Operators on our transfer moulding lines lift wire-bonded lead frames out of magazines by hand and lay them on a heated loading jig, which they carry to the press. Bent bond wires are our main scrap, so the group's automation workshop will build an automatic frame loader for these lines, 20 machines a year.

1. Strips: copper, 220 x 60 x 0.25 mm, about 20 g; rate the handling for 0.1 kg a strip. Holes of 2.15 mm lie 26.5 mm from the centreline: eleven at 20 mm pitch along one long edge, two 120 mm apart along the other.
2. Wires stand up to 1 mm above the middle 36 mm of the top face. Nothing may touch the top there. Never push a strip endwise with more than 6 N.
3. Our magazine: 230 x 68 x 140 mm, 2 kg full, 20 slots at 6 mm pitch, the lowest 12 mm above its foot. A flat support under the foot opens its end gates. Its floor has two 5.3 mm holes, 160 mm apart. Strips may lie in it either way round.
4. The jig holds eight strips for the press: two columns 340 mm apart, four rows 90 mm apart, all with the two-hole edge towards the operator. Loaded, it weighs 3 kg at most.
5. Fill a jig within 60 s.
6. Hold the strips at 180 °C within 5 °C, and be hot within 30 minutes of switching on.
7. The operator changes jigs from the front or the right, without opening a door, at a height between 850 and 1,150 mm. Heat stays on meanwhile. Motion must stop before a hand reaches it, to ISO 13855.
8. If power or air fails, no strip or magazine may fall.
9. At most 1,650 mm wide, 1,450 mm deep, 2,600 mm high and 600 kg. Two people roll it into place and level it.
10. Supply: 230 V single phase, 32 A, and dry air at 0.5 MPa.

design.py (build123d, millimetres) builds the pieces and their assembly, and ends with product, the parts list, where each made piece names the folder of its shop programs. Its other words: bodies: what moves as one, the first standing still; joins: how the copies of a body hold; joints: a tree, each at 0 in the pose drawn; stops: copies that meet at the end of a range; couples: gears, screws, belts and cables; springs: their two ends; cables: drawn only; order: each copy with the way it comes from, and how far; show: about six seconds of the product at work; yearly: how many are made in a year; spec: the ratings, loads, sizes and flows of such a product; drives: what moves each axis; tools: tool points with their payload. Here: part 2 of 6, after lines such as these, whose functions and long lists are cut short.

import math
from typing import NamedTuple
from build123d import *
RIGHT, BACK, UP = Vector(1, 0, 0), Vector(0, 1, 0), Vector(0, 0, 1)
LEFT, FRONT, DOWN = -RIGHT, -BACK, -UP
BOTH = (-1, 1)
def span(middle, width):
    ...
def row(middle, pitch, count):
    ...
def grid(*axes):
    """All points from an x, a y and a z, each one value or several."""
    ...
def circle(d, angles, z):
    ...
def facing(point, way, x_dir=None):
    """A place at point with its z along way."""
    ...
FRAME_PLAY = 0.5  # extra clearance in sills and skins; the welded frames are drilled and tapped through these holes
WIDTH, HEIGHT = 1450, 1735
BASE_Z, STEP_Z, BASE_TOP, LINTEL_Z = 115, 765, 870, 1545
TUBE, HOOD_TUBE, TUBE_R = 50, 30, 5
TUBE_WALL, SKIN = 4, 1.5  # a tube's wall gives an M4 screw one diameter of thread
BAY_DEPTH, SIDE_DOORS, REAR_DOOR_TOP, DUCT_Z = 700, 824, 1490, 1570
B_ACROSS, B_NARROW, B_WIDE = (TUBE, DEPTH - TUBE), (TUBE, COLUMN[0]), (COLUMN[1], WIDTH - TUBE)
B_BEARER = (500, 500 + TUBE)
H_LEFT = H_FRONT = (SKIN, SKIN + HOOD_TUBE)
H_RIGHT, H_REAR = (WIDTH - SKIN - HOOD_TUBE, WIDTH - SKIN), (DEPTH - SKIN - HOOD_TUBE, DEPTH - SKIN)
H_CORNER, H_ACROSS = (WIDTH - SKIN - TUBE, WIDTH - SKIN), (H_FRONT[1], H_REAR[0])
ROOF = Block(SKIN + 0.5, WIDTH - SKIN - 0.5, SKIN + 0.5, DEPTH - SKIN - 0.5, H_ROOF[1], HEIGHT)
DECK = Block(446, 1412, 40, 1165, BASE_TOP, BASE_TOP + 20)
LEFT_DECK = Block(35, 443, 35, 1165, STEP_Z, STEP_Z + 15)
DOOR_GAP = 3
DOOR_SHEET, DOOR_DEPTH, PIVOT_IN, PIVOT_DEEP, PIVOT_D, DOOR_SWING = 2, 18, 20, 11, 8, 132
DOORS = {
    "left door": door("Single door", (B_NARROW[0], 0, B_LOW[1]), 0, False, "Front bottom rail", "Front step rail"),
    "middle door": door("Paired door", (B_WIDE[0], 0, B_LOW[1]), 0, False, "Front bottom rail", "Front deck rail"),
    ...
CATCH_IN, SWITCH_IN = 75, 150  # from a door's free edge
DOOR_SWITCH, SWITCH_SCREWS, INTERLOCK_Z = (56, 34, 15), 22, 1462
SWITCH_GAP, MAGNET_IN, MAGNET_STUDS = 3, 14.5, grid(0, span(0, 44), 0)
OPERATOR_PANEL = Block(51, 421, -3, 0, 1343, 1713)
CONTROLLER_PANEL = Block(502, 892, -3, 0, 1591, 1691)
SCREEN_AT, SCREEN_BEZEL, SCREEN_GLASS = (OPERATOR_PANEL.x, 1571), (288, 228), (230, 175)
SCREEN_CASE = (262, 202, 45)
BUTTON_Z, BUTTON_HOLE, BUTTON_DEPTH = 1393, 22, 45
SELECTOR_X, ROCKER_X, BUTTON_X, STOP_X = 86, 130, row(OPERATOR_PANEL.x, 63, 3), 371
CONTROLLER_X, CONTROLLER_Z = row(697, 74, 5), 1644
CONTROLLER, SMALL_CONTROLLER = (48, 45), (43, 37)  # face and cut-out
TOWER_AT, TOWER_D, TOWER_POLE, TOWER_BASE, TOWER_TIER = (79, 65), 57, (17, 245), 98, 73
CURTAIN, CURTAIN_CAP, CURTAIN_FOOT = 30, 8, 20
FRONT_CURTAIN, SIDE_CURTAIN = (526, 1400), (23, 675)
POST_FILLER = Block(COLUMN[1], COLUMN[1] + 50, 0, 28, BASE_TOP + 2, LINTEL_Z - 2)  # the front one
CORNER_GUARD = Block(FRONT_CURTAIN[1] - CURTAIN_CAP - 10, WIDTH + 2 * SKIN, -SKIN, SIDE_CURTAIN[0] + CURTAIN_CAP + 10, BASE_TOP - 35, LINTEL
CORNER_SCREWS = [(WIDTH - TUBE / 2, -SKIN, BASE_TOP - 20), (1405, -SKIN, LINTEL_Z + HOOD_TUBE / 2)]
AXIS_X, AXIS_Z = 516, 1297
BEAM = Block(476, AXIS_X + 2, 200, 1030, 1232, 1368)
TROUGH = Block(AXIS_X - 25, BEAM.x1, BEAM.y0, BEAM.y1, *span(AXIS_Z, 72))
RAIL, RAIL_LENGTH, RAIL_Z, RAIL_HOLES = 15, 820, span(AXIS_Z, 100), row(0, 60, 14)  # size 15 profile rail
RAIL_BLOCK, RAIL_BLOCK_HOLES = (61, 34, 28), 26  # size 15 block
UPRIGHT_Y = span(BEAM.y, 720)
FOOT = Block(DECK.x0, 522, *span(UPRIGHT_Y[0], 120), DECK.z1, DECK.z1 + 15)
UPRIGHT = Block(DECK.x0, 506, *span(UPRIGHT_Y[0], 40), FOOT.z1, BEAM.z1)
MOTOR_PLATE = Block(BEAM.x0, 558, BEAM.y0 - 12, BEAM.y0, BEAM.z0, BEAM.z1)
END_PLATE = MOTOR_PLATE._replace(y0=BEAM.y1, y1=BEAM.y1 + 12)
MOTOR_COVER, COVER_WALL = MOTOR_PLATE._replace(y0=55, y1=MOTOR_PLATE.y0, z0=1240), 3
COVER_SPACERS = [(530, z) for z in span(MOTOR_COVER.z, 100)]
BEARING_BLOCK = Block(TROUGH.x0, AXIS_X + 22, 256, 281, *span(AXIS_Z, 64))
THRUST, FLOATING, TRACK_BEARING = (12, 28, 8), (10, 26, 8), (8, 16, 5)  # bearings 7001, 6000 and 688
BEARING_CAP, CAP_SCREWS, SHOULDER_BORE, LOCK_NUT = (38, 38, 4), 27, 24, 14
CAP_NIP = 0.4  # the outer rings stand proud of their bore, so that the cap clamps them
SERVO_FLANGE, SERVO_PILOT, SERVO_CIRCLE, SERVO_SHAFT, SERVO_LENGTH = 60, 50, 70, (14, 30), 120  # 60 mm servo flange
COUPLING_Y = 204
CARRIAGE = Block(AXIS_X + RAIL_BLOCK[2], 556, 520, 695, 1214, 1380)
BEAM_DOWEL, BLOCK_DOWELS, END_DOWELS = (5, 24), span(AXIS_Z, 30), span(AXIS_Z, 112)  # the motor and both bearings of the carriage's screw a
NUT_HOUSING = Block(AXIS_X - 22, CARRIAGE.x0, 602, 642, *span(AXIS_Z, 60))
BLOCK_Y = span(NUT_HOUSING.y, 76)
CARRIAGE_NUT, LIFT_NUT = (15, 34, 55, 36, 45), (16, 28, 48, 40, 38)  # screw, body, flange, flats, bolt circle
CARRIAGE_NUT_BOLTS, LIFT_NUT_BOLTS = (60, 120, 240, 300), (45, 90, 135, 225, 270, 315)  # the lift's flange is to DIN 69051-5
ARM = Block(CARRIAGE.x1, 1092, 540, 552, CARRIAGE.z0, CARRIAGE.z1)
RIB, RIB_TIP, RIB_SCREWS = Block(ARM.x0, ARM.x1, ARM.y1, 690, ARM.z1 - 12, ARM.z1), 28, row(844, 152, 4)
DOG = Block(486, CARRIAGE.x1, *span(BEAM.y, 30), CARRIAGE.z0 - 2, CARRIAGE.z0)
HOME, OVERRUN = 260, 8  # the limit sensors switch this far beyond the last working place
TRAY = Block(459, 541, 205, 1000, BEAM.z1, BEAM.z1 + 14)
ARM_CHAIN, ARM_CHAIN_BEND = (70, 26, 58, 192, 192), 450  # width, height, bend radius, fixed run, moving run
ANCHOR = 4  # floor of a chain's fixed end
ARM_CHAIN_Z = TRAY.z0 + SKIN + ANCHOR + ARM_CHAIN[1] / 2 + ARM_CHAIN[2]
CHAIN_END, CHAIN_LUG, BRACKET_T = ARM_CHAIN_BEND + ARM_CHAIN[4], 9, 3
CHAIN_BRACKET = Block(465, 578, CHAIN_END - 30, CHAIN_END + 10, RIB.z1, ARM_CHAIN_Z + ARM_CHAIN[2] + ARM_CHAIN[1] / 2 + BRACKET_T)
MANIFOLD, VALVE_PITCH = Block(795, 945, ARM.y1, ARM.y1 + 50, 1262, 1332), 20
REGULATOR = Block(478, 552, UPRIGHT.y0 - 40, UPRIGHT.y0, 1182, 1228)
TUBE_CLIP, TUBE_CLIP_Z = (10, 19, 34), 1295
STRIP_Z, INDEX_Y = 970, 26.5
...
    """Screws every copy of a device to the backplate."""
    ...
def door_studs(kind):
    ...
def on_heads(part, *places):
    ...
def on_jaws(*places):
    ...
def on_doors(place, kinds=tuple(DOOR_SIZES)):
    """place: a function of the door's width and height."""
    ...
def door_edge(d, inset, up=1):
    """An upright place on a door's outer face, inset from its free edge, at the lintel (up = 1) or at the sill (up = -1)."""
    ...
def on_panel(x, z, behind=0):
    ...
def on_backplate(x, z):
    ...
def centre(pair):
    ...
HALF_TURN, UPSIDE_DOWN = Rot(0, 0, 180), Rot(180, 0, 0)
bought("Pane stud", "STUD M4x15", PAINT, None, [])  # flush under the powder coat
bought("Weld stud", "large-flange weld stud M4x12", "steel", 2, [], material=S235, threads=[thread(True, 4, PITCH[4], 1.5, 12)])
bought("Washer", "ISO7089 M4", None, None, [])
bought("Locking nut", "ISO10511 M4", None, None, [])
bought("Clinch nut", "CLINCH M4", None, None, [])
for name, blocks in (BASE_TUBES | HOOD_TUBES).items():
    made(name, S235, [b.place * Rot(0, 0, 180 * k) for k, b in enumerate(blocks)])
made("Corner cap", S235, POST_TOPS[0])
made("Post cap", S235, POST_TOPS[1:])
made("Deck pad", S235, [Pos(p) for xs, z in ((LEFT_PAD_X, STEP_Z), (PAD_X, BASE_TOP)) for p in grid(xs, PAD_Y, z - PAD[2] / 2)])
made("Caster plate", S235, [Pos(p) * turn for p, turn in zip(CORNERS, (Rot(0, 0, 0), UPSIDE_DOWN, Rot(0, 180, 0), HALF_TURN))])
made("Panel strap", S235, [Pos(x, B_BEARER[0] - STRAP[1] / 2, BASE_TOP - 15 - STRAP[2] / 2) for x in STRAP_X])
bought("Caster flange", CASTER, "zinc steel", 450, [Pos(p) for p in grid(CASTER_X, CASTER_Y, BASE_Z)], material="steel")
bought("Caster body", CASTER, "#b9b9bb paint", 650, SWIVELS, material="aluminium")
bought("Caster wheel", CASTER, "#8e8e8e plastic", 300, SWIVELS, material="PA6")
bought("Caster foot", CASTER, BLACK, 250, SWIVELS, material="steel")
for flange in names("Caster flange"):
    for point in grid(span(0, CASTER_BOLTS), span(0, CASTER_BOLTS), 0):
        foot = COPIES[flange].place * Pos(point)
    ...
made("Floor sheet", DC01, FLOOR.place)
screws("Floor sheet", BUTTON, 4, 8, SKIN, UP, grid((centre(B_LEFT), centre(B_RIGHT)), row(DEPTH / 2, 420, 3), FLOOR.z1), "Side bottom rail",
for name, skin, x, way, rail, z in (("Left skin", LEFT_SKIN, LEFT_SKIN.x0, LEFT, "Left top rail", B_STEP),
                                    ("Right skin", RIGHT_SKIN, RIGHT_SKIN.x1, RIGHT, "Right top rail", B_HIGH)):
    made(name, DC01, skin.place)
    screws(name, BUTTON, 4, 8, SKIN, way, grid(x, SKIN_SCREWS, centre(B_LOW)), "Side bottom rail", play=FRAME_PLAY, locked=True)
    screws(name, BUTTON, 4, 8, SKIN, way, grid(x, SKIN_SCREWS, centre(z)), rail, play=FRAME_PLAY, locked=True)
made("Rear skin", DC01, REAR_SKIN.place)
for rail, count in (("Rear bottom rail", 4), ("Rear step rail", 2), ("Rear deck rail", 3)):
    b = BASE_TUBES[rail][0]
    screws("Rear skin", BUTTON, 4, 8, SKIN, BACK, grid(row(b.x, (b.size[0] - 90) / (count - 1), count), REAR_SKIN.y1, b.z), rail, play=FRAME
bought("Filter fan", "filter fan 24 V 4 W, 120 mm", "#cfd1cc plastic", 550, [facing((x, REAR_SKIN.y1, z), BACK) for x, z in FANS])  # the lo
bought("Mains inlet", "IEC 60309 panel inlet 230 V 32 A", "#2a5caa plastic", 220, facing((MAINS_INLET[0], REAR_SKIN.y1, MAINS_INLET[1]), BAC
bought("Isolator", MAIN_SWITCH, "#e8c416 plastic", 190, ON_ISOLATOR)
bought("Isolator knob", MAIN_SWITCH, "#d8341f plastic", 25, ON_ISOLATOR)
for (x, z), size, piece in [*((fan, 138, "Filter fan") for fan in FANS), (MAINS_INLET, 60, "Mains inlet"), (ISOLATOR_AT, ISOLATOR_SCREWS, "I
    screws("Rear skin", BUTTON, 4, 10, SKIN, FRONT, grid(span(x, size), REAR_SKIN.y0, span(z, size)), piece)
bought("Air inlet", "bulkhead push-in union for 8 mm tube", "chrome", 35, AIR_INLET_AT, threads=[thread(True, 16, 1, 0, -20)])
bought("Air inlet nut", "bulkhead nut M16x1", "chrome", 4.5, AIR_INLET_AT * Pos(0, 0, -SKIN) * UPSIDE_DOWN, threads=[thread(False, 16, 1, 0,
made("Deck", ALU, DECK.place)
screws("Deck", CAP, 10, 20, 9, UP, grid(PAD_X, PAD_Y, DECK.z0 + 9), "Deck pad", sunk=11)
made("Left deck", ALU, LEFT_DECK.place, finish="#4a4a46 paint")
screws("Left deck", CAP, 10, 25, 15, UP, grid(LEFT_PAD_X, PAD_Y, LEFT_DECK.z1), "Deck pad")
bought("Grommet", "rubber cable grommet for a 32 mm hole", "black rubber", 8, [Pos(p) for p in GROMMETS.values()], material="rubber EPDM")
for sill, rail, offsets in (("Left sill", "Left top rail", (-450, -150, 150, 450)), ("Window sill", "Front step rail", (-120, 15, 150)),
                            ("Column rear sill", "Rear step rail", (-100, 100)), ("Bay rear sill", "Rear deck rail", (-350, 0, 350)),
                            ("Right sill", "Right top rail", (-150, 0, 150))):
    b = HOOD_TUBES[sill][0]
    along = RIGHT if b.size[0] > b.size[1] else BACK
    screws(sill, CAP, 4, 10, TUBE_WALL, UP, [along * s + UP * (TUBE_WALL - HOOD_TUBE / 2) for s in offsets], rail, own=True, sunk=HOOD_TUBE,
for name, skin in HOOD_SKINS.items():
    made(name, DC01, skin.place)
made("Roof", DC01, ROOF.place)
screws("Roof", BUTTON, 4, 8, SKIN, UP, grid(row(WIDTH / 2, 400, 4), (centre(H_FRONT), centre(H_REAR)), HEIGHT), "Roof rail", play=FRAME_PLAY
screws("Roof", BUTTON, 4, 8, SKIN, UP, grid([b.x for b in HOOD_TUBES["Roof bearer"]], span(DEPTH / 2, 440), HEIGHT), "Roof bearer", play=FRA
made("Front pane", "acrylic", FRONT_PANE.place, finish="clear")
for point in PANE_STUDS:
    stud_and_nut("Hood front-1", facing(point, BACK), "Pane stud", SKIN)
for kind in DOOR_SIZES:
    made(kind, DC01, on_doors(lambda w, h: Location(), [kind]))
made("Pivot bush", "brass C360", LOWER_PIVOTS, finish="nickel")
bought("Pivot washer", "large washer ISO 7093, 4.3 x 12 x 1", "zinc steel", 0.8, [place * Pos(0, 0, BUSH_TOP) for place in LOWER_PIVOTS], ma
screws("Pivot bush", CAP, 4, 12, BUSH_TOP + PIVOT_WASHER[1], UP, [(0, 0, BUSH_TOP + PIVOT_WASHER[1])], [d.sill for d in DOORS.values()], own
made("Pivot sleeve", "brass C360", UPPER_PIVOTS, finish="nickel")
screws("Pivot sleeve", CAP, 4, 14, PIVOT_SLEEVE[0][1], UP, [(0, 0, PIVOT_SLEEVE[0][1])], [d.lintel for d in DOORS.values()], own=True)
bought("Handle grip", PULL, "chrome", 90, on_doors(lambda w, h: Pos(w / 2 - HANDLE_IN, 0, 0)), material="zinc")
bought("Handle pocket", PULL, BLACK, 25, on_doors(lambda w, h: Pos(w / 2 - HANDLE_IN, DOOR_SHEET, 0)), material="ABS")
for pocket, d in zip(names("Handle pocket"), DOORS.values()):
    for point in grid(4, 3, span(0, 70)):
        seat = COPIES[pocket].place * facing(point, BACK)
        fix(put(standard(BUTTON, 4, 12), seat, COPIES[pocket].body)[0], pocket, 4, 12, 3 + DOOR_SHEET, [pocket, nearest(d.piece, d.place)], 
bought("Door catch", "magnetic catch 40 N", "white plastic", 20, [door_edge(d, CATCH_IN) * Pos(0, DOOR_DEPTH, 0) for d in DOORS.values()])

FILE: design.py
screws("Door catch", CAP, 3, 8, 3, DOWN, grid(span(0, 38), 5, -3), [d.lintel for d in DOORS.values()], own=True)
for pane, kind in (("Column pane", "Column door"), ("Bay pane", "Bay door")):
    for copy, host in zip(made(pane, "acrylic", on_doors(lambda w, h: Pos(0, DOOR_SHEET, 0), [kind]), finish="green clear"), names(kind)):
        for point in door_studs(kind):
            stud_and_nut(host, COPIES[copy].place * facing(point, BACK), "Pane stud", DOOR_SHEET)
GLAZED = {body: d for body, d in DOORS.items() if d.piece in ("Column door", "Bay door")}
for body, d in GLAZED.items():
    frame = door_edge(d, SWITCH_IN)
    if body == "service door":  # a duct covers its lintel, so its switch is on the post at its free edge
        frame = Pos(0, 0, -SWITCH_IN) * door_edge(d, -DOOR_GAP) * Rot(0, -90, 0)
    bought("Door switch", "coded magnetic safety switch 24 V, two channels, on at 6 and off at 15", "#e4e5df plastic", 40, frame * facing((0, HOOD_TUBE, HOOD_TUBE / 2), BACK, DOWN))
    place = frame * facing((0, DOOR_SHEET, -DOOR_GAP - MAGNET_IN), BACK, DOWN)
    bought("Door magnet", "coded magnet on its spacer", "#d5d5d0 plastic", 18, place, body)
    for point in MAGNET_STUDS:
        stud_and_nut(nearest(d.piece, d.place), place * Pos(point), "Weld stud")
screws("Door switch", CAP, 4, 20, DOOR_SWITCH[2], UP, grid(0, span(0, SWITCH_SCREWS), DOOR_SWITCH[2]),
       ["Wide post" if body == "service door" else d.lintel for body, d in GLAZED.items()], own=True)
bought("Interlock box", "safety junction box 24 V, chains three two-channel switches", "#a3281c plastic", 40, facing((H_CORNER[0] + 10, H_REAR[0], INTERLOCK_Z), FRONT, LEFT))
screws("Interlock box", CAP, 4, 25, 20, UP, grid(0, span(0, 28), 20), "Wide post", own=True)

# ---- instruments
made("Operator panel", ALU_SHEET, OPERATOR_PANEL.place, finish="#e6e6f0 paint")
made("Controller panel", ALU_SHEET, CONTROLLER_PANEL.place, finish="#e6e6f0 paint")
for name, b, rows in (("Operator panel", OPERATOR_PANEL, 3), ("Controller panel", CONTROLLER_PANEL, 2)):
    points = [p for p in grid(row(b.x, b.size[0] / 2 - 6, 3), b.y0, row(b.z, (b.size[2] - 12) / (rows - 1), rows)) if p != (b.x, b.y0, b.z)]
    for x, _, z in points:
        stack("Hood front-1", facing((x, SKIN, z), BACK), ("Clinch nut", 0))
    screws(name, BUTTON, 4, 8, b.size[1], FRONT, points, "Clinch nut")
TOUCHSCREEN = "touchscreen 10.4 inch 24 V 15 W"
bought("Touchscreen", TOUCHSCREEN, "#cfcfd1 plastic", 1500, on_panel(*SCREEN_AT))
bought("Touchscreen glass", TOUCHSCREEN, "#e9edbf plastic", 300, on_panel(*SCREEN_AT))
bought("Screen clamp", "rear fixing bracket for a panel instrument", "zinc steel", 15,
       [on_panel(*SCREEN_AT) * Rot(0, 0, turn) * Pos(SCREEN_CASE[0] / 2, y, -SCREEN_CASE[2]) for turn in (0, 180) for y in span(0, 140)])
screws("Screen clamp", BUTTON, 4, 10, 2, DOWN, [(-10, 0, -2)], "Touchscreen", own=True)
BARREL = {"threads": [thread(True, BUTTON_HOLE, 1, 0, -14)]}
PUSH_BUTTON, STOP_BUTTON = "lit push button 22 mm 24 V", "emergency stop button 22 mm, two NC contacts 24 V, with guard"
bought("Selector switch", "selector switch 22 mm 24 V", BLACK, 45, on_panel(SELECTOR_X, BUTTON_Z), **BARREL)
bought("Push button", PUSH_BUTTON, "chrome", 40, [on_panel(x, BUTTON_Z) for x in BUTTON_X], **BARREL)
for name, colour, x in zip(("Green lens", "Red lens", "Yellow lens"), ("#0f6a62", "#f03a2a", "#b5a014"), BUTTON_X):
    bought(name, PUSH_BUTTON, f"{colour} plastic", 2, on_panel(x, BUTTON_Z))
bought("Stop button", STOP_BUTTON, "#d9a21b plastic", 70, on_panel(STOP_X, BUTTON_Z), **BARREL)
bought("Stop mushroom", STOP_BUTTON, "#d8341f plastic", 15, on_panel(STOP_X, BUTTON_Z))
bought("Ring nut", "ring nut M22x1", BLACK, 3, [on_panel(x, BUTTON_Z, 3) * UPSIDE_DOWN for x in (SELECTOR_X, *BUTTON_X, STOP_X)],
       threads=[thread(False, BUTTON_HOLE, 1, 0, 6)])
bought("Rocker switch", "SWITCH rocker", BLACK, None, on_panel(ROCKER_X, BUTTON_Z) * Rot(0, 0, 90))
for name, size, xs in (("Small controller", SMALL_CONTROLLER, CONTROLLER_X[:1]), ("Controller", CONTROLLER, CONTROLLER_X[1:])):
    what = f"PID temperature controller {size[0]} x {size[0]}, 24 V 3 W"
    bought(name, what, "#45454d plastic", 110, [on_panel(x, CONTROLLER_Z) for x in xs])
    bought(f"{name} display", what, "#f2402e plastic", 0.5, [on_panel(x, CONTROLLER_Z) for x in xs])
    bought(f"{name} keypad", what, "#d8d8dc plastic", 0.3, [on_panel(x, CONTROLLER_Z) for x in xs])
    bought(f"{name} clip", f"panel clip for a {size[1]} mm case", "white plastic", 6, [on_panel(x, CONTROLLER_Z, 3) for x in xs])
TOWER = "tower light 24 V 5 W, three tiers and buzzer, on a pole"
bought("Tower pole", TOWER, "#e3e5e3 paint", 180, Pos(*TOWER_AT, HEIGHT), material="aluminium")
bought("Tower base", TOWER, "#d6d7d0 plastic", 200, Pos(*TOWER_AT, HEIGHT + TOWER_POLE[1]))
for k, (name, colour) in enumerate((("Green tier", "#0b8a78"), ("Amber tier", "#f0d812"), ("Red tier", "#f2452a"))):
    bought(name, TOWER, f"{colour} plastic", 70, Pos(*TOWER_AT, HEIGHT + TOWER_POLE[1] + TOWER_BASE + k * TOWER_TIER))
bought("Roof grommet", "rubber cable grommet for a 16 mm hole", "black rubber", 1.2, Pos(*TOWER_AT, ROOF.z0), material="rubber EPDM")
screws("Roof", BUTTON, 4, 8, SKIN, DOWN, [Vector(p) + TOWER_AT for p in circle(42, (90, 210, 330), ROOF.z0)], "Tower pole", locked=True)

# ---- light curtains: senders on the base, receivers under the fascia
# ISO 13855: curtain 10 ms, safety relay 10 ms, and 60 ms to brake the carriage or shut a valve, ask for 2000 x 0.08 = 160.
# The open fingers stay 189 behind the beams at the first row. The tools turn only at the second row or further back, which leaves 195.
CURTAIN_RAILS = []
for name, ends, at, rails in (("Front curtain", FRONT_CURTAIN, Pos(centre(FRONT_CURTAIN), centre(H_FRONT), 0), ("Front deck rail", "Corner cap", "Front lintel", "Front lintel")),
                              ("Side curtain", SIDE_CURTAIN, Pos(centre(H_RIGHT), centre(SIDE_CURTAIN), 0) * Rot(0, 0, 90), ("Corner cap", "Right top rail", "Right lintel", "Right lintel"))):
    what, half = f"safety light curtain {ends[1] - ends[0]} mm, resolution 14 mm, 24 V 4 W", (ends[1] - ends[0]) / 2
    places = [Pos(0, 0, BASE_TOP) * at, Pos(0, 0, LINTEL_Z) * at * UPSIDE_DOWN]
    tips = [place * Rot(0, 0, turn) * Pos(half, 0, 0) for place in places for turn in (180, 0)]
    bought(name, what, "#e4e4ee paint", round(2.2 * half), places, material="aluminium")
    bought(f"{name} lens", what, "#401418 plastic", 30, places)
    bought(f"{name} cap", what, BLACK, 20, tips, material="zinc")
    made("Curtain bracket", STAINLESS, tips)
    CURTAIN_RAILS += rails
screws("Curtain bracket", BUTTON, 4, 8, 2, UP, grid(CURTAIN_FOOT - 7, span(0, 12), 2), CURTAIN_RAILS, own=True)
screws("Curtain bracket", BUTTON, 5, 8, 2, RIGHT, [(2, 0, CURTAIN / 2 + 1)], ["Front curtain cap"] * 4 + ["Side curtain cap"] * 4, own=True)
made("Post filler", DC01, [POST_FILLER.place,  # the one at the bay post is the same piece upside down
                           facing((WIDTH - POST_FILLER.size[1] / 2, BAY_DEPTH - POST_FILLER.size[0] / 2, POST_FILLER.z), DOWN, FRONT)])
screws("Post filler", BUTTON, 4, 8, SKIN, RIGHT, grid(POST_FILLER.x0 + SKIN, centre(H_FRONT), row(POST_FILLER.z, 280, 3)), ["Wide post", "Bay post"], play=FRAME_PLAY, locked=True)
made("Corner guard", DC01, CORNER_GUARD.place)
screws("Corner guard", BUTTON, 4, 8, SKIN, FRONT, CORNER_SCREWS[:1], "Right base post", play=FRAME_PLAY, locked=True)
screws("Corner guard", BUTTON, 4, 8, 2 * SKIN, FRONT, CORNER_SCREWS[1:], "Front lintel", through=["Hood front"], play=FRAME_PLAY, locked=True)

# ---- carriage axis
ALONG_BEAM = [Pos(0, y - UPRIGHT_Y[0], 0) for y in UPRIGHT_Y]
made("Upright foot", ALU, [shift * FOOT.place for shift in ALONG_BEAM])
made("Upright", ALU, [shift * UPRIGHT.place for shift in ALONG_BEAM])
made("Beam", ALU, BEAM.place)
screws("Upright foot", CAP, 8, 20, 6, DOWN, grid(span(UPRIGHT.x, 36), UPRIGHT.y, FOOT.z1 - 6), "Upright", sunk=9, locked=True)
screws("Upright foot", CAP, 8, 30, 15, UP, grid(span(FOOT.x, 48), span(FOOT.y, 88), FOOT.z1), "Deck")
dowel_pair("Upright foot", 6, 24, 15, UP, grid(FOOT.x, span(FOOT.y, 88), FOOT.z1), "Deck")
screws("Upright", CAP, 8, 35, 21, LEFT, grid(BEAM.x0 - 21, UPRIGHT.y, RAIL_Z), "Beam", sunk=9)
GUIDE = "linear guide size 15, 820 mm rail with two sealed blocks"
bought("Guide rail", GUIDE, "steel", 1190, [facing((AXIS_X, BEAM.y, z), RIGHT) for z in RAIL_Z], material="steel")
bought("Guide block", GUIDE, "steel", 180, [facing(p, RIGHT) for p in grid(AXIS_X, BLOCK_Y, RAIL_Z)], "carriage", material="steel")
screws("Guide rail", CAP, 4, 16, 9.5, UP, grid(RAIL_HOLES, 0, 9.5), "Beam", own=True, sunk=5.5)
made("Motor plate", ALU, MOTOR_PLATE.place)
made("End plate", ALU, END_PLATE.place)
BEAM_END_SCREWS = [(BEAM.x0 + 8, AXIS_Z + s * 36) for s in BOTH] + [(BEAM.x0 + 22, AXIS_Z + s * 52) for s in BOTH]
dowel_pair("End plate", *BEAM_DOWEL, END_PLATE.size[1], BACK, grid(BEAM_END_SCREWS[0][0], END_PLATE.y1, END_DOWELS), "Beam")
screws("End plate", CAP, 6, 16, 5, BACK, [(x, BEAM.y1 + 5, z) for x, z in BEAM_END_SCREWS], "Beam", sunk=7)
for plate, y, way in (("Motor plate", BEAM.y0, BACK), ("End plate", BEAM.y1, FRONT)):
    screwed_in("Buffer", "urethane buffer 14 x 15 with M5 stud", "#c9862b plastic", 5, facing((CARRIAGE.x, y, AXIS_Z), way), 5, 8, plate)
made("Bearing block", ALU, BEARING_BLOCK.place)
dowel_pair("Beam", *BEAM_DOWEL, TROUGH.x0 - BEAM.x0, LEFT, grid(BEAM.x0, BEARING_BLOCK.y, BLOCK_DOWELS), "Bearing block")
screws("Bearing block", CAP, 6, 50, 40, RIGHT, grid(TROUGH.x0 + 40, BEARING_BLOCK.y, span(AXIS_Z, 48)), "Beam", sunk=7)
dowel_pair("Motor plate", *BEAM_DOWEL, MOTOR_PLATE.size[1], FRONT, grid(BEAM_END_SCREWS[0][0], MOTOR_PLATE.y0, END_DOWELS), "Beam")
screws("Motor plate", CAP, 6, 16, 5, FRONT, [(x, BEAM.y0 - 5, z) for x, z in BEAM_END_SCREWS], "Beam", sunk=7)
made("Lift base", ALU, LIFT_BASE.place)

# Both ball screws have the same fixed end; its z runs along the screw from the outer face of the bearing pair.
FIXED_ENDS = {"carriage screw": facing((AXIS_X, BEARING_BLOCK.y0 - CAP_NIP, AXIS_Z), BACK), "lift screw": Pos(LIFT_X, LIFT_Y, LIFT_BASE.z0 - CAP_NIP)}
FLOATING_AT = {"carriage screw": END_PLATE.y0 - BEARING_BLOCK.y0 + CAP_NIP, "lift screw": LIFT_TOP.z0 - LIFT_BASE.z0 + CAP_NIP}
PAIRS = [(body, end * Pos(0, 0, z)) for body, end in FIXED_ENDS.items() for z in (0, THRUST[2])]
TAILS = [(body, end * Pos(0, 0, FLOATING_AT[body])) for body, end in FIXED_ENDS.items()]
ANGULAR = "angular contact ball bearing 7001, 12 x 28 x 8"
bought("Thrust bearing outer", ANGULAR, "steel", 15, [place for _, place in PAIRS], material="steel")
bought("Thrust bearing inner", ANGULAR, "steel", 7, PAIRS, material="steel")
bought("Floating bearing outer", "BEARING 6000", None, None, [place for _, place in TAILS])
bought("Floating bearing inner", "BEARING 6000", None, None, TAILS)
made("Bearing cap", STAINLESS, [end * Pos(0, 0, -BEARING_CAP[2] / 2) for end in FIXED_ENDS.values()])
screws("Bearing cap", CAP, 3, 10, BEARING_CAP[2] + CAP_NIP, DOWN, grid(span(0, CAP_SCREWS), span(0, CAP_SCREWS), -BEARING_CAP[2] / 2), ["Bearing block", "Lift base"], own=True)
bought("Lock nut", "bearing lock nut M12x1", "blackened steel", 20, [(body, end * UPSIDE_DOWN) for body, end in FIXED_ENDS.items()],
       material="steel", threads=[thread(False, 12, 1, 0, LOCK_NUT)])
SCREW_END = {"material": "steel", "threads": [thread(True, 12, 1, -LOCK_NUT - 2, 1.5)]}
CARRIAGE_SCREW, CARRIAGE_SERVO = "ground ball screw 15 x 20 with flanged nut", "AC servo motor 400 W 200 V 1.27 N m, 17-bit encoder"
bought("Carriage ball screw", CARRIAGE_SCREW, "steel", 1100, FIXED_ENDS["carriage screw"], "carriage screw", **SCREW_END)
bought("Carriage ball nut", CARRIAGE_SCREW, "steel", 280, facing((AXIS_X, NUT_HOUSING.y1, AXIS_Z), BACK), "carriage", material="steel")
made("Nut housing", ALU, NUT_HOUSING.place, "carriage")
screws("Carriage ball nut", CAP, 5, 20, 10, UP, circle(CARRIAGE_NUT[4], CARRIAGE_NUT_BOLTS, 10), "Nut housing", own=True)
SERVO_AT, SERVO_BOLTS = facing((AXIS_X, MOTOR_PLATE.y0, AXIS_Z), BACK), circle(SERVO_CIRCLE, (45, 135, 225, 315), -8)
bought("Carriage motor", CARRIAGE_SERVO, "#26262a paint", 1000, SERVO_AT, material="aluminium")
bought("Carriage motor rotor", CARRIAGE_SERVO, "steel", 300, SERVO_AT, "carriage screw", material="steel")
screws("Carriage motor", CAP, 5, 16, 8, DOWN, SERVO_BOLTS, "Motor plate", own=True)
bought("Servo coupling", "double-disc clamp coupling 32 x 35 for 0.15 offset, bores 14 and 10", "aluminium", 60, facing((AXIS_X, COUPLING_Y, AXIS_Z), BACK), "carriage screw", material="aluminium")
made("Motor cover", "ABS", MOTOR_COVER.place, finish=DARK)
screwed_in("Cover spacer", "hexagon spacer M4 x 130, male and female", "zinc steel", 50,
           [facing((x, MOTOR_PLATE.y0, z), FRONT) for x, z in COVER_SPACERS], 4, 8, "Motor plate", material="steel")
screws("Motor cover", BUTTON, 4, 10, COVER_WALL, FRONT, [(x, MOTOR_COVER.y0, z) for x, z in COVER_SPACERS], "Cover spacer")
bought("Head regulator", "air regulator with gauge, 6 mm push-in ports", "chrome", 220, REGULATOR.place, material="aluminium")
screws("Head regulator", CAP, 4, 10, 3, FRONT, grid(REGULATOR.x0 + 7, REGULATOR.y1 - 3, span(REGULATOR.z, 30)), "Upright", locked=True)

# ---- carriage and arm
made("Carriage plate", ALU, CARRIAGE.place, "carriage")
made("Arm plate", ALU, ARM.place, "carriage")
RIB_Z = (RIB.z, 2 * ARM.z - RIB.z)
made("Arm rib", ALU, [Pos(RIB.x, RIB.y, z) for z in RIB_Z], "carriage")
dowel_pair("Carriage plate", 5, 20, 12, LEFT, grid(CARRIAGE.x0, ARM.y, span(ARM.z, 80)), "Arm plate")
screws("Carriage plate", CAP, 6, 16, 5, LEFT, grid(CARRIAGE.x1 - 5, ARM.y, row(ARM.z, 40, 4)), "Arm plate", sunk=7)
screws("Carriage plate", CAP, 4, 16, 7, LEFT, grid(CARRIAGE.x1 - 7, (590, 680), RIB_Z), "Arm rib", sunk=5)
screws("Arm plate", CAP, 4, 16, 7.5, FRONT, grid(RIB_SCREWS, ARM.y1 - 7.5, RIB_Z), "Arm rib", sunk=4.5)
screws("Carriage plate", CAP, 4, 12, 7, RIGHT,
       [p for _, y, z in grid(0, BLOCK_Y, RAIL_Z) for p in grid(CARRIAGE.x0 + 7, span(y, RAIL_BLOCK_HOLES), span(z, RAIL_BLOCK_HOLES))], "Guide block", sunk=5)
screws("Carriage plate", CAP, 5, 14, 6, RIGHT, grid(CARRIAGE.x0 + 6, span(NUT_HOUSING.y, 24), span(AXIS_Z, 48)), "Nut housing", sunk=6)
made("Sensor dog", DC01, DOG.place, "carriage", "zinc steel")
screws("Sensor dog", CAP, 3, 8, 2, DOWN, grid(CARRIAGE.x, span(DOG.y, 16), DOG.z0), "Carriage plate")
made("Chain tray", STAINLESS, TRAY.place)
screws("Chain tray", BUTTON, 4, 8, SKIN, UP, grid(TRAY.x - 8, (225, 700, 940), TRAY.z0 + SKIN), "Beam", locked=True)
# Each chain's last link is pinned in the eyes of its anchor, and its bend rolls at half the axis's speed.
CHAIN = "cable chain {} x {}, radius {}, with end brackets"
bought("Arm cable chain", CHAIN.format(*ARM_CHAIN), BLACK, 330, facing((TRAY.x, ARM_CHAIN_BEND, ARM_CHAIN_Z), RIGHT), "carriage", material="PA6")
bought("Arm chain anchor", CHAIN.format(*ARM_CHAIN), BLACK, 16, Pos(TRAY.x, CHAIN_END - 12, TRAY.z0 + SKIN), material="PA6")
screws("Arm chain anchor", BUTTON, 4, 10, 1.5 + SKIN, UP, grid(span(0, 20), 0, 1.5), "Beam", own=True, through=["Chain tray"], sunk=ANCHOR - 1.5)
made("Chain bracket", STAINLESS, CHAIN_BRACKET.place, "carriage")
screws("Chain bracket", BUTTON, 4, 10, BRACKET_T, UP, grid(CHAIN_BRACKET.x1 - 8, span(CHAIN_BRACKET.y, 24), RIB.z1 + BRACKET_T), "Arm rib", locked=True)
screws("Chain bracket", BUTTON, 4, 12, BRACKET_T, UP, grid(span(TRAY.x, 52), CHAIN_BRACKET.y, CHAIN_BRACKET.z1), "Arm cable chain")
bought("Valve manifold", "valve manifold 24 V 6 W: four closed-centre 5/3 valves for slides and turns, two detented 5/2 for the grippers, pilot checks, switch inputs",
       "#c9cbd0 plastic", 620, MANIFOLD.place, "carriage", material="aluminium")
screws("Valve manifold", CAP, 4, 12, 6, BACK, grid(span(MANIFOLD.x, 138), ARM.y1 + 6, MANIFOLD.z), "Arm plate")
bought("Tube clip", "nylon clip for three 4 mm tubes", BLACK, 3, [facing((x, ARM.y0, TUBE_CLIP_Z), FRONT) for x in span(BAY_X, 116)], "carriage", material="PA6")
screws("Tube clip", CAP, 3, 8, 2, UP, [(0, -TUBE_CLIP[1] / 2 - 5, 2)], "Arm plate", own=True)

# ---- heads
SLIDE = f"guided air cylinder with slide table, 20 mm bore, {SLIDE_STROKE} stroke, with stroke adjuster lugs and two reed switches"
bought("Slide body", SLIDE, "aluminium", 750, [Pos(x, HEAD_Y, SLIDE_Z) for x in HEAD_X.values()], "carriage", material="aluminium")
bought("Slide table", SLIDE, "aluminium", 560, on_heads("head", Pos(0, 0, SLIDE_Z)), material="aluminium")
screws("Arm plate", CAP, 5, 20, 12, BACK, [p for x in HEAD_X.values() for p in grid(span(x, 58), ARM.y1, span(ARM.z, 70))], "Slide body",
       play=1)  # each head is set sideways to its nests with the jig hot
screwed_in("Shock absorber", "shock absorber M8x1 with stop collar and lock nut", "blackened steel", 25,
           [(f"{side} head", Pos(x + s * ABSORBER_X, HEAD_Y, SLIDE_Z + SLIDE_LUG.z1)) for s, (side, x) in zip(BOTH, HEAD_X.items())],
           8, SLIDE_LUG.size[2], "Slide table", fine=1, material="steel")
TURN = "air rotary actuator 180 degrees, 0.9 N m, with adjustable end stops, shock absorbers and two reed switches"
ROTARY_Z = SLIDE_Z - ROTARY[2]
bought("Rotary actuator", TURN, "#a3a3ab paint", 300, on_heads("head", Pos(0, 0, ROTARY_Z)), material="aluminium")
bought("Rotary shaft", TURN, "steel", 40, on_heads("tool", Pos(0, 0, ROTARY_Z)), material="steel")
screws("Rotary actuator", CAP, 4, 40, 33, DOWN, grid(span(0, 54), span(0, 28), 6), "Slide table", own=True, sunk=6)
made("Tool hub", STAINLESS_BAR, on_heads("tool", Pos(0, 0, TOP_PLATE_Z + TOP_PLATE[2])))
made("Top plate", ALU, on_heads("tool", Pos(0, 0, TOP_PLATE_Z)))
made("Tool post", STAINLESS_BAR, on_heads("tool", *(Pos(p) for p in grid(*TOOL_POSTS, TOOL_PLATE_Z + TOOL_PLATE[2] - POST_SOCKET))))
made("Tool plate", ALU, on_heads("tool", Pos(0, 0, TOOL_PLATE_Z)))
made("Backing pad", ALU, on_heads("tool", Pos(0, 0, TOOL_PLATE_Z - BACKING_PAD[2])), finish="black anodised aluminium")
made("Pilot pin", PIN_STEEL, on_heads("tool", *(Pos(p) * Pos(0, 0, TOOL_PLATE_Z) * UPSIDE_DOWN for p in PILOTS)))
GRIP = "parallel air gripper, rack and pinion, 16 mm bore, 8 stroke, fluororubber seals"
bought("Gripper", GRIP, "aluminium", 110, on_heads("tool", Pos(0, 0, TOP_PLATE_Z - GRIPPER[2])), material="aluminium")
JAWS = ["Rear jaw", "Front jaw"]
for k, name in enumerate(JAWS):
    bought(name, GRIP, "steel", 20, on_jaws(Pos(0, 0, TOP_PLATE_Z - GRIPPER[2]))[k::2], material="steel")
bought("Gripper pinion", GRIP, "steel", 3.5, on_heads("pinion", Pos(0, 0, TOP_PLATE_Z - GRIPPER[2])), material="steel")
# The shaft's end centres the top plate, and the dowel clocks it in a slot of the hub that points at the shaft.
screws("Tool hub", DOWEL, *TOOL_DOWEL, HUB[0][1], UP, [(HUB_DOWEL_X, 0, HUB[0][1])], "Top plate", own=True, x_dir=RIGHT, slot=True)
screws("Tool hub", CAP, 4, 12, HUB[0][1], UP, grid(span(0, 22), span(0, 22), HUB[0][1]), "Top plate", own=True)
# The cross pin carries the tool's weight and torque, and the set screw takes up its play.
bought("Cross pin", "ISO2338 3x20", None, None, on_heads("tool", facing((-CROSS_PIN[1] / 2, 0, TOP_PLATE_Z + TOP_PLATE[2] + HUB_SET_SCREW), RIGHT)))
screws("Tool hub", SET, 4, 6, 0, FRONT, [(0, -HUB[1][0] / 2, HUB_SET_SCREW)], "Rotary shaft", own=True)
screws("Top plate", CAP, 4, 14, 7, UP, grid(0, span(0, 30), 7), "Gripper", own=True, sunk=5)
screws("Top plate", CAP, 4, 16, TOP_PLATE[2] - POST_SOCKET, UP, grid(*TOOL_POSTS, TOP_PLATE[2]), "Tool post", own=True)
screws("Tool plate", CAP, 4, 12, TOOL_PLATE[2] - POST_SOCKET - 5, DOWN, grid(*TOOL_POSTS, 5), "Tool post", own=True, sunk=5)
dowel_pair("Tool plate", *TOOL_DOWEL, TOOL_PLATE[2], UP, grid(PAD_DOWEL_X, 0, TOOL_PLATE[2]), "Backing pad", own=True)
screws("Tool plate", CAP, 4, 12, 6, UP, grid(span(0, 160), 0, 6), "Backing pad", own=True, sunk=6)

made("Jaw arm", ALU, on_jaws(JAW_ARM.place))
made("Finger bar", ALU, on_jaws(FINGER_BAR.place))
made("Finger", STAINLESS, on_jaws(*(Pos(x, FINGER_BAR.y1, CARRY_Z) for x in FINGER_X)))
bought("Guide pin", "ISO2338 4x24", None, None, on_jaws(*(facing((x, FINGER_BAR.y1, GUIDE_Z), FRONT) for x in GUIDE_X)))
screws("Jaw arm", CAP, 3, 10, 5, BACK, grid(span(0, 8), 5 - JAW_ARM.size[1] / 2, 4), JAWS * 2, own=True)
screws("Jaw arm", CAP, 3, 10, 5, UP, grid(span(0, 13), FINGER_BAR.y - JAW_ARM.y, 5 - JAW_ARM.size[2] / 2), "Finger bar", own=True)
screws("Finger", BUTTON, 3, 6, FINGER_T, BACK, [(0, 0, FINGER_BAR.z - CARRY_Z)], "Finger bar", own=True)
FITTING = ("Air fitting", "push-in fitting M5 for 4 mm tube, with meter-out throttle", BLACK, 5)
FITTING_LENGTH, SLIDE_PORTS, ROTARY_PORTS, GRIPPER_PORTS = 14, (SLIDE_Z + 60, SLIDE_Z + 160), (ROTARY_Z + 11, ROTARY_Z + 28), (TOP_PLATE_Z - 23, TOP_PLATE_Z - 11)
for s, (side, x) in zip(BOTH, HEAD_X.items()):
    screwed_in(*FITTING, [("carriage", facing((x + s * SLIDE_W / 2, HEAD_Y + 6 + 8 * k, z), RIGHT * s)) for k, z in enumerate(SLIDE_PORTS)], 5, 4, "Slide body")
    screwed_in(*FITTING, [(f"{side} head", facing((x - s * ROTARY[0] / 2, HEAD_Y + 6 * k - 3, z), LEFT * s)) for k, z in enumerate(ROTARY_PORTS)], 5, 4, "Rotary actuator")
    screwed_in(*FITTING, [(f"{side} tool", facing((x + s * GRIPPER[0] / 2, HEAD_Y + 6 * k - 3, z), RIGHT * s)) for k, z in enumerate(GRIPPER_PORTS)], 5, 4, "Gripper")

# ---- hot plate and jig
made("Table post", STAINLESS_BAR, [Pos(x, y, DECK.z1) for x, y in TABLE_POSTS])
screws("Deck", CAP, 8, 30, DECK.size[2], DOWN, [(x, y, DECK.z0) for x, y in TABLE_POSTS], "Table post")
bought("Insulating washer", "ceramic insulating washer 8.4 x 24 x 5", "#ece8dc plastic", 5.5,
       [Pos(x, y, HOT_PLATE.z0 - INSULATOR[1]) for x, y in TABLE_POSTS], material="ceramic")
made("Hot plate", ALU, HOT_PLATE.place, finish="nickel")
bought("Disc spring", "disc spring washer DIN 2093 18 x 8.2 x 0.7, stainless", "stainless steel", 1.2,
       [Pos(x, y, HOT_PLATE.z) for x, y in TABLE_POSTS], material="stainless spring steel 301")
screws("Disc spring", CAP, 8, 25, HOT_PLATE.size[2] / 2 + DISC_SPRING[1] + INSULATOR[1], UP, [(0, 0, DISC_SPRING[1])], "Table post", own=True)
made("Heater block", ALU, [Pos(p) for p in grid(ZONE_X, HEATER_Y, HEATER_Z)])
screws("Heater block", CAP, 5, 25, 18, DOWN, grid(span(0, HEATER_BOLTS), 0, -HEATER_BLOCK[2] / 2), "Hot plate", own=True)
HEATERS = [facing((x, y - HEATER_BLOCK[1] / 2, z), BACK, LEFT) for x, y, z in grid(ZONE_X, HEATER_Y, HEATER_Z)]
bought("Cartridge heater", "cartridge heater 10 x 100, 230 V 400 W", "stainless steel", 40, HEATERS, material=STAINLESS)
made("Heater tab", STAINLESS, HEATERS)
screws("Heater tab", CAP, 4, 10, SKIN, DOWN, [(HEATER_BOLTS / 2, 0, -SKIN)], "Heater block", own=True)
screwed_in("Thermocouple", "screw-in thermocouple type K, M6", "stainless steel", 10,
           [facing(p, DOWN) for p in THERMOCOUPLES], 6, 10, "Hot plate", material=STAINLESS)
screwed_in("Thermal cut-out", "thermal cut-out 200 C 250 V with manual reset, M4 stud", "stainless steel", 12,
           [facing(p, DOWN) for p in CUT_OUTS], 4, 6, "Hot plate", material=STAINLESS)
made("Jig locator", STAINLESS_BAR, [Pos(x, JIG.y, HOT_PLATE.z1 - LOCATOR[0][1]) for x in LOCATOR_X])
made("Loading jig", ALU, JIG.place)
NESTS = grid(list(HEAD_X.values()), ROW_Y, JIG.z0)
made("Jig pin", PIN_STEEL, [Pos(nest) * Pos(hole) for nest in NESTS for hole in JIG_PINS])
JIG_HANDLE = "bow handle 120 x 65, stainless, with heat-insulating silicone grip, tapped M5"
bought("Jig handle", JIG_HANDLE, "stainless steel", 135, [Pos(x, JIG.y, JIG.z1) for x in BOW_X], material=STAINLESS)
bought("Jig handle grip", JIG_HANDLE, "#c9cbcc rubber", 12, [Pos(x, JIG.y, JIG.z1) for x in BOW_X], material="silicone")
screws("Loading jig", BUTTON, 5, 10, JIG.size[2], DOWN, grid(BOW_X, span(JIG.y, BOW[1]), JIG.z0), "Jig handle", locked=True)
made("Sensor post", ALU, [Pos(x, y, DECK.z1) for x, y in SENSOR_POSTS])
screws("Deck", CAP, 6, 30, DECK.size[2], DOWN, [(x, y, DECK.z0) for x, y in SENSOR_POSTS], "Sensor post")
JIG_SENSOR = "laser distance sensor 24 V, resolution 0.5 mm, with tilting head and indicator dome, M6 stud"  # tells a seated jig from none, or from one on its locators
JIG_SENSORS = [Pos(x, y, DECK.z1 + SENSOR_POST[0][1]) * Rot(0, 0, SENSOR_TURN) for x, y in SENSOR_POSTS]
screwed_in("Jig sensor", JIG_SENSOR, "#3a3a38 plastic", 30, JIG_SENSORS, 6, 10, "Sensor post")
bought("Jig sensor dome", JIG_SENSOR, "#4f9a2c plastic", 6, [place * Pos(0, 0, 16) for place in JIG_SENSORS])

# ---- track
made("Track stand", ALU, [Pos(x, TRACK_Y, TRACK_STAND.z) for x in STAND_X])
screws("Deck", CAP, 6, 30, DECK.size[2], DOWN, grid(STAND_X, span(TRACK_Y, 36), DECK.z0), "Track stand")
made("Track rail", ALU, [TRACK_RAIL.place, Pos(BAY_X, 2 * TRACK_Y - TRACK_RAIL.y, TRACK_RAIL.z) * HALF_TURN])
screws("Track rail", DOWEL, *RAIL_DOWEL, TRACK_RAIL.size[1], FRONT, grid(RAIL_DOWEL_X, TRACK_RAIL.y0, TRACK_RAIL.z0 + 8), "Track stand")
screws("Track rail", CAP, 5, 20, TRACK_RAIL.size[1], FRONT, grid(STAND_X, TRACK_RAIL.y0, TRACK_RAIL.z0 + 8), "Track stand")
made("Belt bed", ALU, [BELT_BED.place, Pos(BAY_X, 2 * TRACK_Y - BELT_BED.y, BELT_BED.z) * HALF_TURN])
screws("Track rail", CAP, 4, 16, TRACK_RAIL.size[1], FRONT, grid(row(BAY_X, 240, 4), TRACK_RAIL.y0, BELT_BED.z0 + 6), "Belt bed")
SHAFTS = dict(zip(("track idler", "track drive"), (Pos(x, TRACK_Y, SHAFT_Z) for x in SHAFT_X)))
SHAFT_START = facing((0, TRACK_RAIL.y0 - TRACK_Y, 0), BACK)
made("Idler shaft", SHAFT_STEEL, SHAFTS["track idler"] * SHAFT_START, "track idler", "steel")
made("Drive shaft", SHAFT_STEEL, SHAFTS["track drive"] * SHAFT_START, "track drive", "steel")
JOURNALS = [(body, at * facing((0, s * TRACK_INSIDE / 2, 0), BACK * s)) for s in BOTH for body, at in SHAFTS.items()]
bought("Track bearing outer", "BEARING 688", None, None, [place for _, place in JOURNALS])
bought("Track bearing inner", "BEARING 688", None, None, JOURNALS)
made("Track pulley", ALU, [(body, at * facing((0, s * (BELT_Y - 12.5), 0), BACK * s, UP)) for body, at in SHAFTS.items() for s in BOTH])
screws("Track pulley", SET, 4, 6, -2, RIGHT, [(SHAFT_FLAT + 6, 0, PULLEY[0][1] / 2)], ["Idler shaft"] * 2 + ["Drive shaft"] * 2, own=True)
bought("Track belt", "antistatic urethane flat belt 6 x 1, endless, fitted with 4% stretch", "#1f3a2c rubber", 13,
       [facing((BAY_X, TRACK_Y + s * BELT_Y, SHAFT_Z), BACK) for s in BOTH], material="TPU")
made("End stop", ALU, END_STOP.place)
screws("End stop", CAP, 3, 10, 4, UP, grid(END_STOP.x1 - 8, span(TRACK_Y, 68), END_STOP.z1), "Track rail", play=1.1)  # set to the right head's pilots
STOPPER = f"guided air cylinder, 10 mm bore, {STOPPER_STROKE} stroke, with meter-out throttles and two reed switches"
bought("Stopper cylinder", STOPPER, "aluminium", 95, STOPPER_BODY.place, material="aluminium")
bought("Stopper table", STOPPER, "aluminium", 35, STOPPER_TABLE.place, "stopper", material="aluminium")
screws("Deck", CAP, 4, 30, DECK.size[2], DOWN, grid(STOPPER_RODS, TRACK_Y, DECK.z0), "Stopper cylinder")
made("Stopper blade", STAINLESS, STOPPER_BLADE.place, "stopper")
screws("Stopper blade", CAP, 3, 8, STOPPER_T, UP, grid(span(STOPPER_TABLE.x, 10), TRACK_Y, STOPPER_BLADE.z0 + STOPPER_T), "Stopper table", play=1.1)  # set to the left head's pilots
made("Pinch block", ALU, [PINCH_BLOCK.place, Pos(PINCH_BLOCK.x, 2 * TRACK_Y - PINCH_BLOCK.y, PINCH_BLOCK.z) * HALF_TURN])
screws("Pinch block", CAP, 3, 16, PINCH_BLOCK.size[2], UP, grid(span(PINCH_BLOCK.x, 24), TRACK_Y - 34, PINCH_BLOCK.z1), "Track rail")
PINCH = "urethane-tyred ball bearing roller 16 x 5 on an M3 stud"
PINCHES = [(f"{side} pinch roller", facing((PINCH_BLOCK.x, TRACK_Y + s * (TRACK_Y - PINCH_BLOCK.y1), STRIP_Z + PINCH_D / 2), FRONT * s)) for s, side in zip(BOTH, ("front", "rear"))]
screwed_in("Pinch stud", PINCH, "steel", 2, [place for _, place in PINCHES], 3, 6, "Pinch block", material="steel")
bought("Pinch roller", PINCH, "black rubber", 3, PINCHES, material="TPU")
made("Strip stand", ALU, STRIP_STAND.place)
screws("Deck", CAP, 6, 30, DECK.size[2], DOWN, grid(STRIP_STAND.x, span(TRACK_Y, 36), DECK.z0), "Strip stand")
bought("Strip sensor", "reflective photoelectric sensor 24 V", BLACK, 15, [facing((x + TRACK_STAND.size[0] / 2, TRACK_Y, 920), RIGHT) for x in STRIP_SENSOR_X])
screws("Strip sensor", CAP, 3, 16, 11, UP, grid(span(0, 12), 0, 11), ["Track stand", "Track stand", "Strip stand"], own=True)
bought("Orientation sensor", "fibre sensor head 24 V that reads the index holes", BLACK, 25, Pos(ORIENTATION_X, TRACK_Y - 34, TRACK_RAIL.z1))
screws("Orientation sensor", CAP, 3, 16, 11, UP, grid(span(0, 70), 0, 11), "Track rail", own=True)
made("Stepper bracket", ALU_SHEET, STEPPER_BRACKET.place)
TRACK_STEPPER, STEPPER_AT = "stepper motor NEMA 17, 24 V 1.7 A 0.45 N m", facing((SHAFT_X[1], STEPPER_BRACKET.y0 + 3, SHAFT_Z), FRONT)
bought("Track motor", TRACK_STEPPER, "#26262a paint", 290, STEPPER_AT, material="aluminium")
bought("Track motor rotor", TRACK_STEPPER, "steel", 70, STEPPER_AT, "track drive", material="steel")
screws("Stepper bracket", CAP, 3, 8, 3, FRONT, grid(span(SHAFT_X[1], STEPPER_HOLES), STEPPER_BRACKET.y0, span(SHAFT_Z, STEPPER_HOLES)), "Track motor")
screws("Stepper bracket", CAP, 5, 14, 3, UP, grid(span(SHAFT_X[1], 62), STEPPER_BRACKET.y1 - 12, DECK.z1 + 3), "Deck", locked=True)
# The disc slides on the hubs' crossed tongues, so the motor's bearings needn't be in line with the rails'.
OLDHAM, OLDHAM_AT = "flexible Oldham coupling 19 x 25 with set-screw hubs, bores 8 and 5, for 1.5 offset", (SHAFT_X[1], OLDHAM_Y, SHAFT_Z)
bought("Track coupling", OLDHAM, "aluminium", 6, facing(OLDHAM_AT, FRONT), "track drive", material="aluminium")
bought("Coupling disc", OLDHAM, BLACK, 2, facing(OLDHAM_AT, FRONT), "track drive", material="acetal (POM)")
bought("Coupling motor hub", OLDHAM, "aluminium", 7, facing(OLDHAM_AT, BACK, UP), "track drive", material="aluminium")
for hub, shaft, flat, y in zip(("Track coupling", "Coupling motor hub"), ("Drive shaft", "Track motor rotor"), (SHAFT_FLAT, MOTOR_FLAT), span(OLDHAM_Y, OLDHAM_DISC + OLDHAM_HUB)):
    screws(hub, SET, 4, 6, flat - SHAFT_FLAT, UP, [(SHAFT_X[1], y, SHAFT_Z + flat + 6)], shaft)

# ---- magazine lift
screws("Left deck", CAP, 6, 20, 8, UP, grid(span(LIFT_X, 170), (895, 1000), LEFT_DECK.z0 + 8), "Lift base", sunk=7)
LIFT_SHAFT_LENGTH = LIFT_TOP.z0 - LIFT_BASE.z1 + 2 * SHAFT_SOCKET
bought("Lift shaft", f"hardened and ground shaft 20 g6 x {LIFT_SHAFT_LENGTH}, both ends tapped M8", "chrome", 1370,
       [Pos(x, LIFT_Y, LIFT_BASE.z1 - SHAFT_SOCKET) for x in LIFT_SHAFT_X], material=SHAFT_STEEL)
made("Lift stay", ALU, LIFT_STAY.place)
made("Lift top", ALU, LIFT_TOP.place)
made("Lift platform", ALU, PLATFORM.place, "lift")
screws("Lift base", CAP, 8, 30, 16, DOWN, grid(LIFT_SHAFT_X, LIFT_Y, LIFT_BASE.z0), "Lift shaft")
screws("Lift base", CAP, 6, 25, 13, DOWN, grid(span(LIFT_STAY.x, 16), LIFT_STAY.y, LIFT_BASE.z0 + 7), "Lift stay", sunk=7)
screws("Lift top", CAP, 8, 25, 11, UP, grid(LIFT_SHAFT_X, LIFT_Y, LIFT_TOP.z1), "Lift shaft")
screws("Lift top", CAP, 6, 25, 15, UP, grid(span(LIFT_STAY.x, 16), LIFT_STAY.y, LIFT_TOP.z1), "Lift stay")
bought("Ball bushing", "flanged linear ball bushing 20 x 32 x 80, sealed", "steel", 260, [Pos(x, LIFT_Y, PLATFORM.z1) for x in LIFT_SHAFT_X], "lift", material="steel")
screws("Ball bushing", CAP, 5, 16, 8, UP, circle(BUSHING_CIRCLE, (45, 135, 225, 315), 8), "Lift platform", own=True)
bought("Stop collar", "clamp collar 20 x 40 x 12 with urethane face", "aluminium", 35,
       [Pos(x, LIFT_Y, z) for z in (PLATFORM.z0 + LIFT_RANGE[0] - COLLAR[1], PLATFORM.z1 + BUSHING[1] + LIFT_RANGE[1]) for x in LIFT_SHAFT_X], material="aluminium")
LIFT_SCREW, LIFT_SERVO = "ground ball screw 16 x 5 with flanged nut", "AC servo motor 200 W 200 V 0.64 N m, 17-bit encoder, 24 V spring brake"
bought("Lift ball screw", LIFT_SCREW, "steel", 900, FIXED_ENDS["lift screw"], "lift screw", **SCREW_END)
bought("Lift ball nut", LIFT_SCREW, "steel", 190, Pos(LIFT_X, LIFT_Y, PLATFORM.z1), "lift", material="steel")
screws("Lift ball nut", CAP, 5, 20, 10, UP, circle(LIFT_NUT[4], LIFT_NUT_BOLTS, 10), "Lift platform", own=True)
LIFT_SERVO_AT = facing((LIFT_X, LIFT_MOTOR_Y, LIFT_MOTOR_Z), DOWN, LEFT)
bought("Lift motor", LIFT_SERVO, "#26262a paint", 1150, LIFT_SERVO_AT, material="aluminium")
bought("Lift motor rotor", LIFT_SERVO, "steel", 250, LIFT_SERVO_AT, "lift rotor", material="steel")
made("Tension plate", STAINLESS, TENSION_PLATE.place)
screws("Tension plate", CAP, 5, 14, TENSION_PLATE.size[2], DOWN, TENSION_SCREWS, "Lift base")
screws("Lift motor", CAP, 5, 14, 8, DOWN, SERVO_BOLTS, "Tension plate", own=True)
bought("Motor pulley", "timing pulley HTD 5M, 20 teeth, two flanges, clamp hub, bore 14", "aluminium", 40, Pos(LIFT_X, LIFT_MOTOR_Y, LIFT_BELT_Z), "lift rotor", material="aluminium")
bought("Screw pulley", "timing pulley HTD 5M, 20 teeth, no flanges, clamp hub, bore 10", "aluminium", 45, Pos(LIFT_X, LIFT_Y, LIFT_BELT_Z) * UPSIDE_DOWN, "lift screw", material="aluminium")
bought("Lift belt", "timing belt HTD 300-5M-9", "black rubber", 11, Pos(LIFT_X, (LIFT_Y + LIFT_MOTOR_Y) / 2, LIFT_BELT_Z) * Rot(0, 0, 90), material="rubber CR")
made("Belt guard", "ABS", BELT_GUARD.place, finish=DARK)
UNDER_EARS = [Pos(p) for p in grid(span(LIFT_X, GUARD_EARS), BELT_GUARD.y, BELT_GUARD.z0)]
bought("Guard sleeve", "steel spacer sleeve 5.3 x 8 x 48", "zinc steel", 10.6, UNDER_EARS, material="steel")
bought("Guard washer", "large washer ISO 7093, 5.3 x 15 x 1.2", "zinc steel", 1.5, [place * UPSIDE_DOWN for place in UNDER_EARS], material="steel")
screws("Guard sleeve", CAP, 5, 60, GUARD_SLEEVE[1] + GUARD_WASHER[1], DOWN, [(0, 0, -GUARD_WASHER[1])], "Lift base", own=True, through=["Guard washer"])
bought("Lift cable chain", CHAIN.format(*LIFT_CHAIN), BLACK, 400, facing(LIFT_CHAIN_AT, LEFT, DOWN), "lift", material="PA6")
bought("Lift chain anchor", CHAIN.format(*LIFT_CHAIN), BLACK, 14, Pos(LIFT_ANCHOR_AT), material="PA6")
screws("Lift chain anchor", BUTTON, 4, 12, ANCHOR, UP, grid(span(0, 30), span(0, 44), ANCHOR), "Left deck", own=True)
LIFT_CHAIN_FOOT = LIFT_CHAIN_AT[1] - LIFT_CHAIN[2] - LIFT_CHAIN[1]
screws("Lift platform", CAP, 4, 16, 7, DOWN, grid(span(LIFT_CHAIN_AT[0], 30), LIFT_CHAIN_FOOT, PLATFORM.z1 - 7), "Lift cable chain", sunk=5)
made("Sensor bracket", STAINLESS, SENSOR_BRACKET.place, "lift")
screws("Sensor bracket", CAP, 3, 8, BRACKET_T, UP, grid(span(LIFT_X, 14), SENSOR_BRACKET.y1 - 7, PLATFORM.z1 + BRACKET_T), "Lift platform")
WORK = (ROW_Y[0] - HEAD_Y, TRACK_Y - HEAD_Y)  # the carriage's first and last working place; a sensor switches when the dog's edge reaches its middle
bought("Proximity sensor", "inductive proximity sensor 24 V, range 5 on steel and 2 on aluminium", BLACK, 12, [
    *(facing((498, y, BEAM.z0), DOWN) for y in (DOG.y0 + WORK[0] - OVERRUN, DOG.y + HOME, DOG.y1 + WORK[1] + OVERRUN)),
    *(facing((LIFT_STAY.x, LIFT_STAY.y0, PLATFORM.z + z), FRONT, UP) for z in (LIFT_RANGE[0] + 2, LIFT_RANGE[1] - 2)),
    ("lift", facing(MAGAZINE_SENSOR, FRONT))])
screws("Proximity sensor", CAP, 3, 10, 4, UP, grid(span(0, 24), 0, 4), ["Beam"] * 3 + ["Lift stay"] * 2 + ["Sensor bracket"], own=True)
made("Magazine guide", STAINLESS, [Pos(LIFT_X, TRACK_Y, PLATFORM.z1) * Rot(0, 0, turn) * Pos(x, MAGAZINE[1] / 2 + GUIDE_PLAY, 0) for turn in (0, 180) for x in span(0, 150)], "lift")
screws("Magazine guide", BUTTON, 4, 12, GUIDE_T, UP, grid(span(0, 16), MAGAZINE_GUIDE[1] - 7, GUIDE_T), "Lift platform", own=True)

screwed_in("Ball plunger", "ball plunger M4 x 9, 12 N", "stainless steel", 0.7,
           [("lift", COPIES[guide].place * facing((0, GUIDE_T, PLUNGER_Z), BACK)) for guide in names("Magazine guide")], 4, GUIDE_T, "Magazine guide", material=STAINLESS)
made("Magazine pin", STAINLESS_BAR, [Pos(x, TRACK_Y, PLATFORM.z1 - MAGAZINE_PIN[0][1]) for x in MAGAZINE_PINS], "lift")
CASSETTE = "lead frame magazine, 20 slots at 6 mm for 220 x 60 strips, with a drop gate at each end"
bought("Magazine", CASSETTE, "aluminium", 1190, Pos(LIFT_X, TRACK_Y, PLATFORM.z1), "lift", material="aluminium 6063-T6")
bought("Magazine gate", CASSETTE, "stainless steel", 17, [Pos(LIFT_X + x, TRACK_Y, PLATFORM.z1) for x in GATE_X], "lift", material=STAINLESS)
made("Shelf stand", ALU, SHELF_STAND.place)
made("Magazine shelf", STAINLESS, SHELF.place)
made("Shelf fence", ALU_SHEET, FENCE.place)
screws("Left deck", CAP, 6, 25, 15, DOWN, grid(span(SHELF_STAND.x, 90), SHELF_STAND.y, LEFT_DECK.z0), "Shelf stand")
screws("Shelf stand", CAP, 4, 14, 10, BACK, grid(span(SHELF_STAND.x, 100), SHELF.y1 + 10, (1005, 1030)), "Magazine shelf", sunk=5)
screws("Shelf fence", BUTTON, 4, 6, 2, UP, grid(span(SHELF.x, 160), FENCE.y1 - 8, FENCE.z0 + 2), "Magazine shelf", locked=True)

# ---- pusher
made("Pusher post", STAINLESS_BAR, [Pos(x, TRACK_Y, LEFT_DECK.z1) for x in PUSHER_POST_X])
made("Pusher base", ALU, PUSHER_BASE.place)
screws("Left deck", CAP, 6, 25, 15, DOWN, grid(PUSHER_POST_X, TRACK_Y, LEFT_DECK.z0), "Pusher post")
screws("Pusher base", CAP, 6, 12, 3, UP, grid(PUSHER_POST_X, TRACK_Y, PUSHER_BASE.z0 + 3), "Pusher post", sunk=7, locked=True)
RODLESS = "guided rodless air cylinder, 10 mm bore, 75 stroke, with meter-out throttles and two reed switches"
bought("Pusher cylinder", RODLESS, "aluminium", 200, PUSHER_CYLINDER.place, material="aluminium")
bought("Pusher slider", RODLESS, "#2c2c2e paint", 110, PUSHER_SLIDER.place, "pusher", material="aluminium")
screws("Pusher base", CAP, 4, 16, 10, DOWN, grid(span(PUSHER_CYLINDER.x, 137), span(TRACK_Y, 24), PUSHER_BASE.z0), "Pusher cylinder")
made("Rod holder", ALU, ROD_HOLDER.place, "pusher")
screws("Rod holder", CAP, 3, 12, 6, UP, grid((79, 92), span(TRACK_Y, 16), ROD_HOLDER.z0 + 6), "Pusher slider")
made("Push rod", SHAFT_STEEL, PUSH_ROD.place, "push rod", "steel")
SPRING_X = (HOLDER_GAP[0], HOLDER_GAP[0] + SPRING["fitted_length"])
made("Relief spring", STAINLESS, facing((SPRING_X[0], TRACK_Y, STRIP_Z), RIGHT), "pusher")
bought("Rod collar", "clamp collar 4 x 12 x 5", "stainless steel", 3.5,
       [facing((x, TRACK_Y, STRIP_Z), RIGHT) for x in (SPRING_X[1], ROD_HOLDER.x1 + PUSHER_RELIEF)], "push rod", material=STAINLESS)
# A jam brings the rod's tail before the sensor after 3 of its 10 mm; the rest gives the valve 70 ms to reverse.
screwed_in("Jam sensor", "inductive sensor M5x0.5 24 V, normally closed", "stainless steel", 4,
           ("pusher", facing((JAM_X, ROD_HOLDER.y0, STRIP_Z), FRONT)), 5, JAM_STEM, "Rod holder", fine=0.5, material=STAINLESS)

# ---- work pieces
bought("Lead frame", "lead frame strip 220 x 60 x 0.25", "copper", 18, [
    *((f"{side} strip", Pos(x, HEAD_Y, CARRY_Z) * HALF_TURN) for side, x in HEAD_X.items()),
    ("fed strip", Pos(HEAD_X["right"] - FEED, TRACK_Y, STRIP_Z)),
    *(("lift" if k > NEXT_SLOT else "next strip", Pos(LIFT_X, TRACK_Y, STRIP_Z + k * SLOT_PITCH)) for k in range(NEXT_SLOT, SLOTS))], material="copper", prop=True)

# ---- electrics and air in the base
made("Backplate", "galvanised steel DX51D", BACKPLATE.place, finish="zinc steel")
screws("Backplate", BUTTON, 4, 10, BACKPLATE_T + SKIN, UP, grid(row(centre(B_WIDE), 380, 3), centre(B_BEARER), BACKPLATE.z0 + BACKPLATE_T), "Floor bearer", through=["Floor sheet"])
screws("Backplate", BUTTON, 5, 8, BACKPLATE_T, FRONT, grid(STRAP_X, BACKPLATE.y0, 620), "Panel strap", locked=True)
bought("Mounting rail", "top-hat rail EN 60715 35 x 7.5 x 620", "zinc steel", 200, [on_backplate(centre(DIN_X), z) for z in DIN_Z], material="steel")
on_clinch_nuts("Mounting rail", 6, 1, grid(row(0, 280, 3), 0, 1), locked=True)
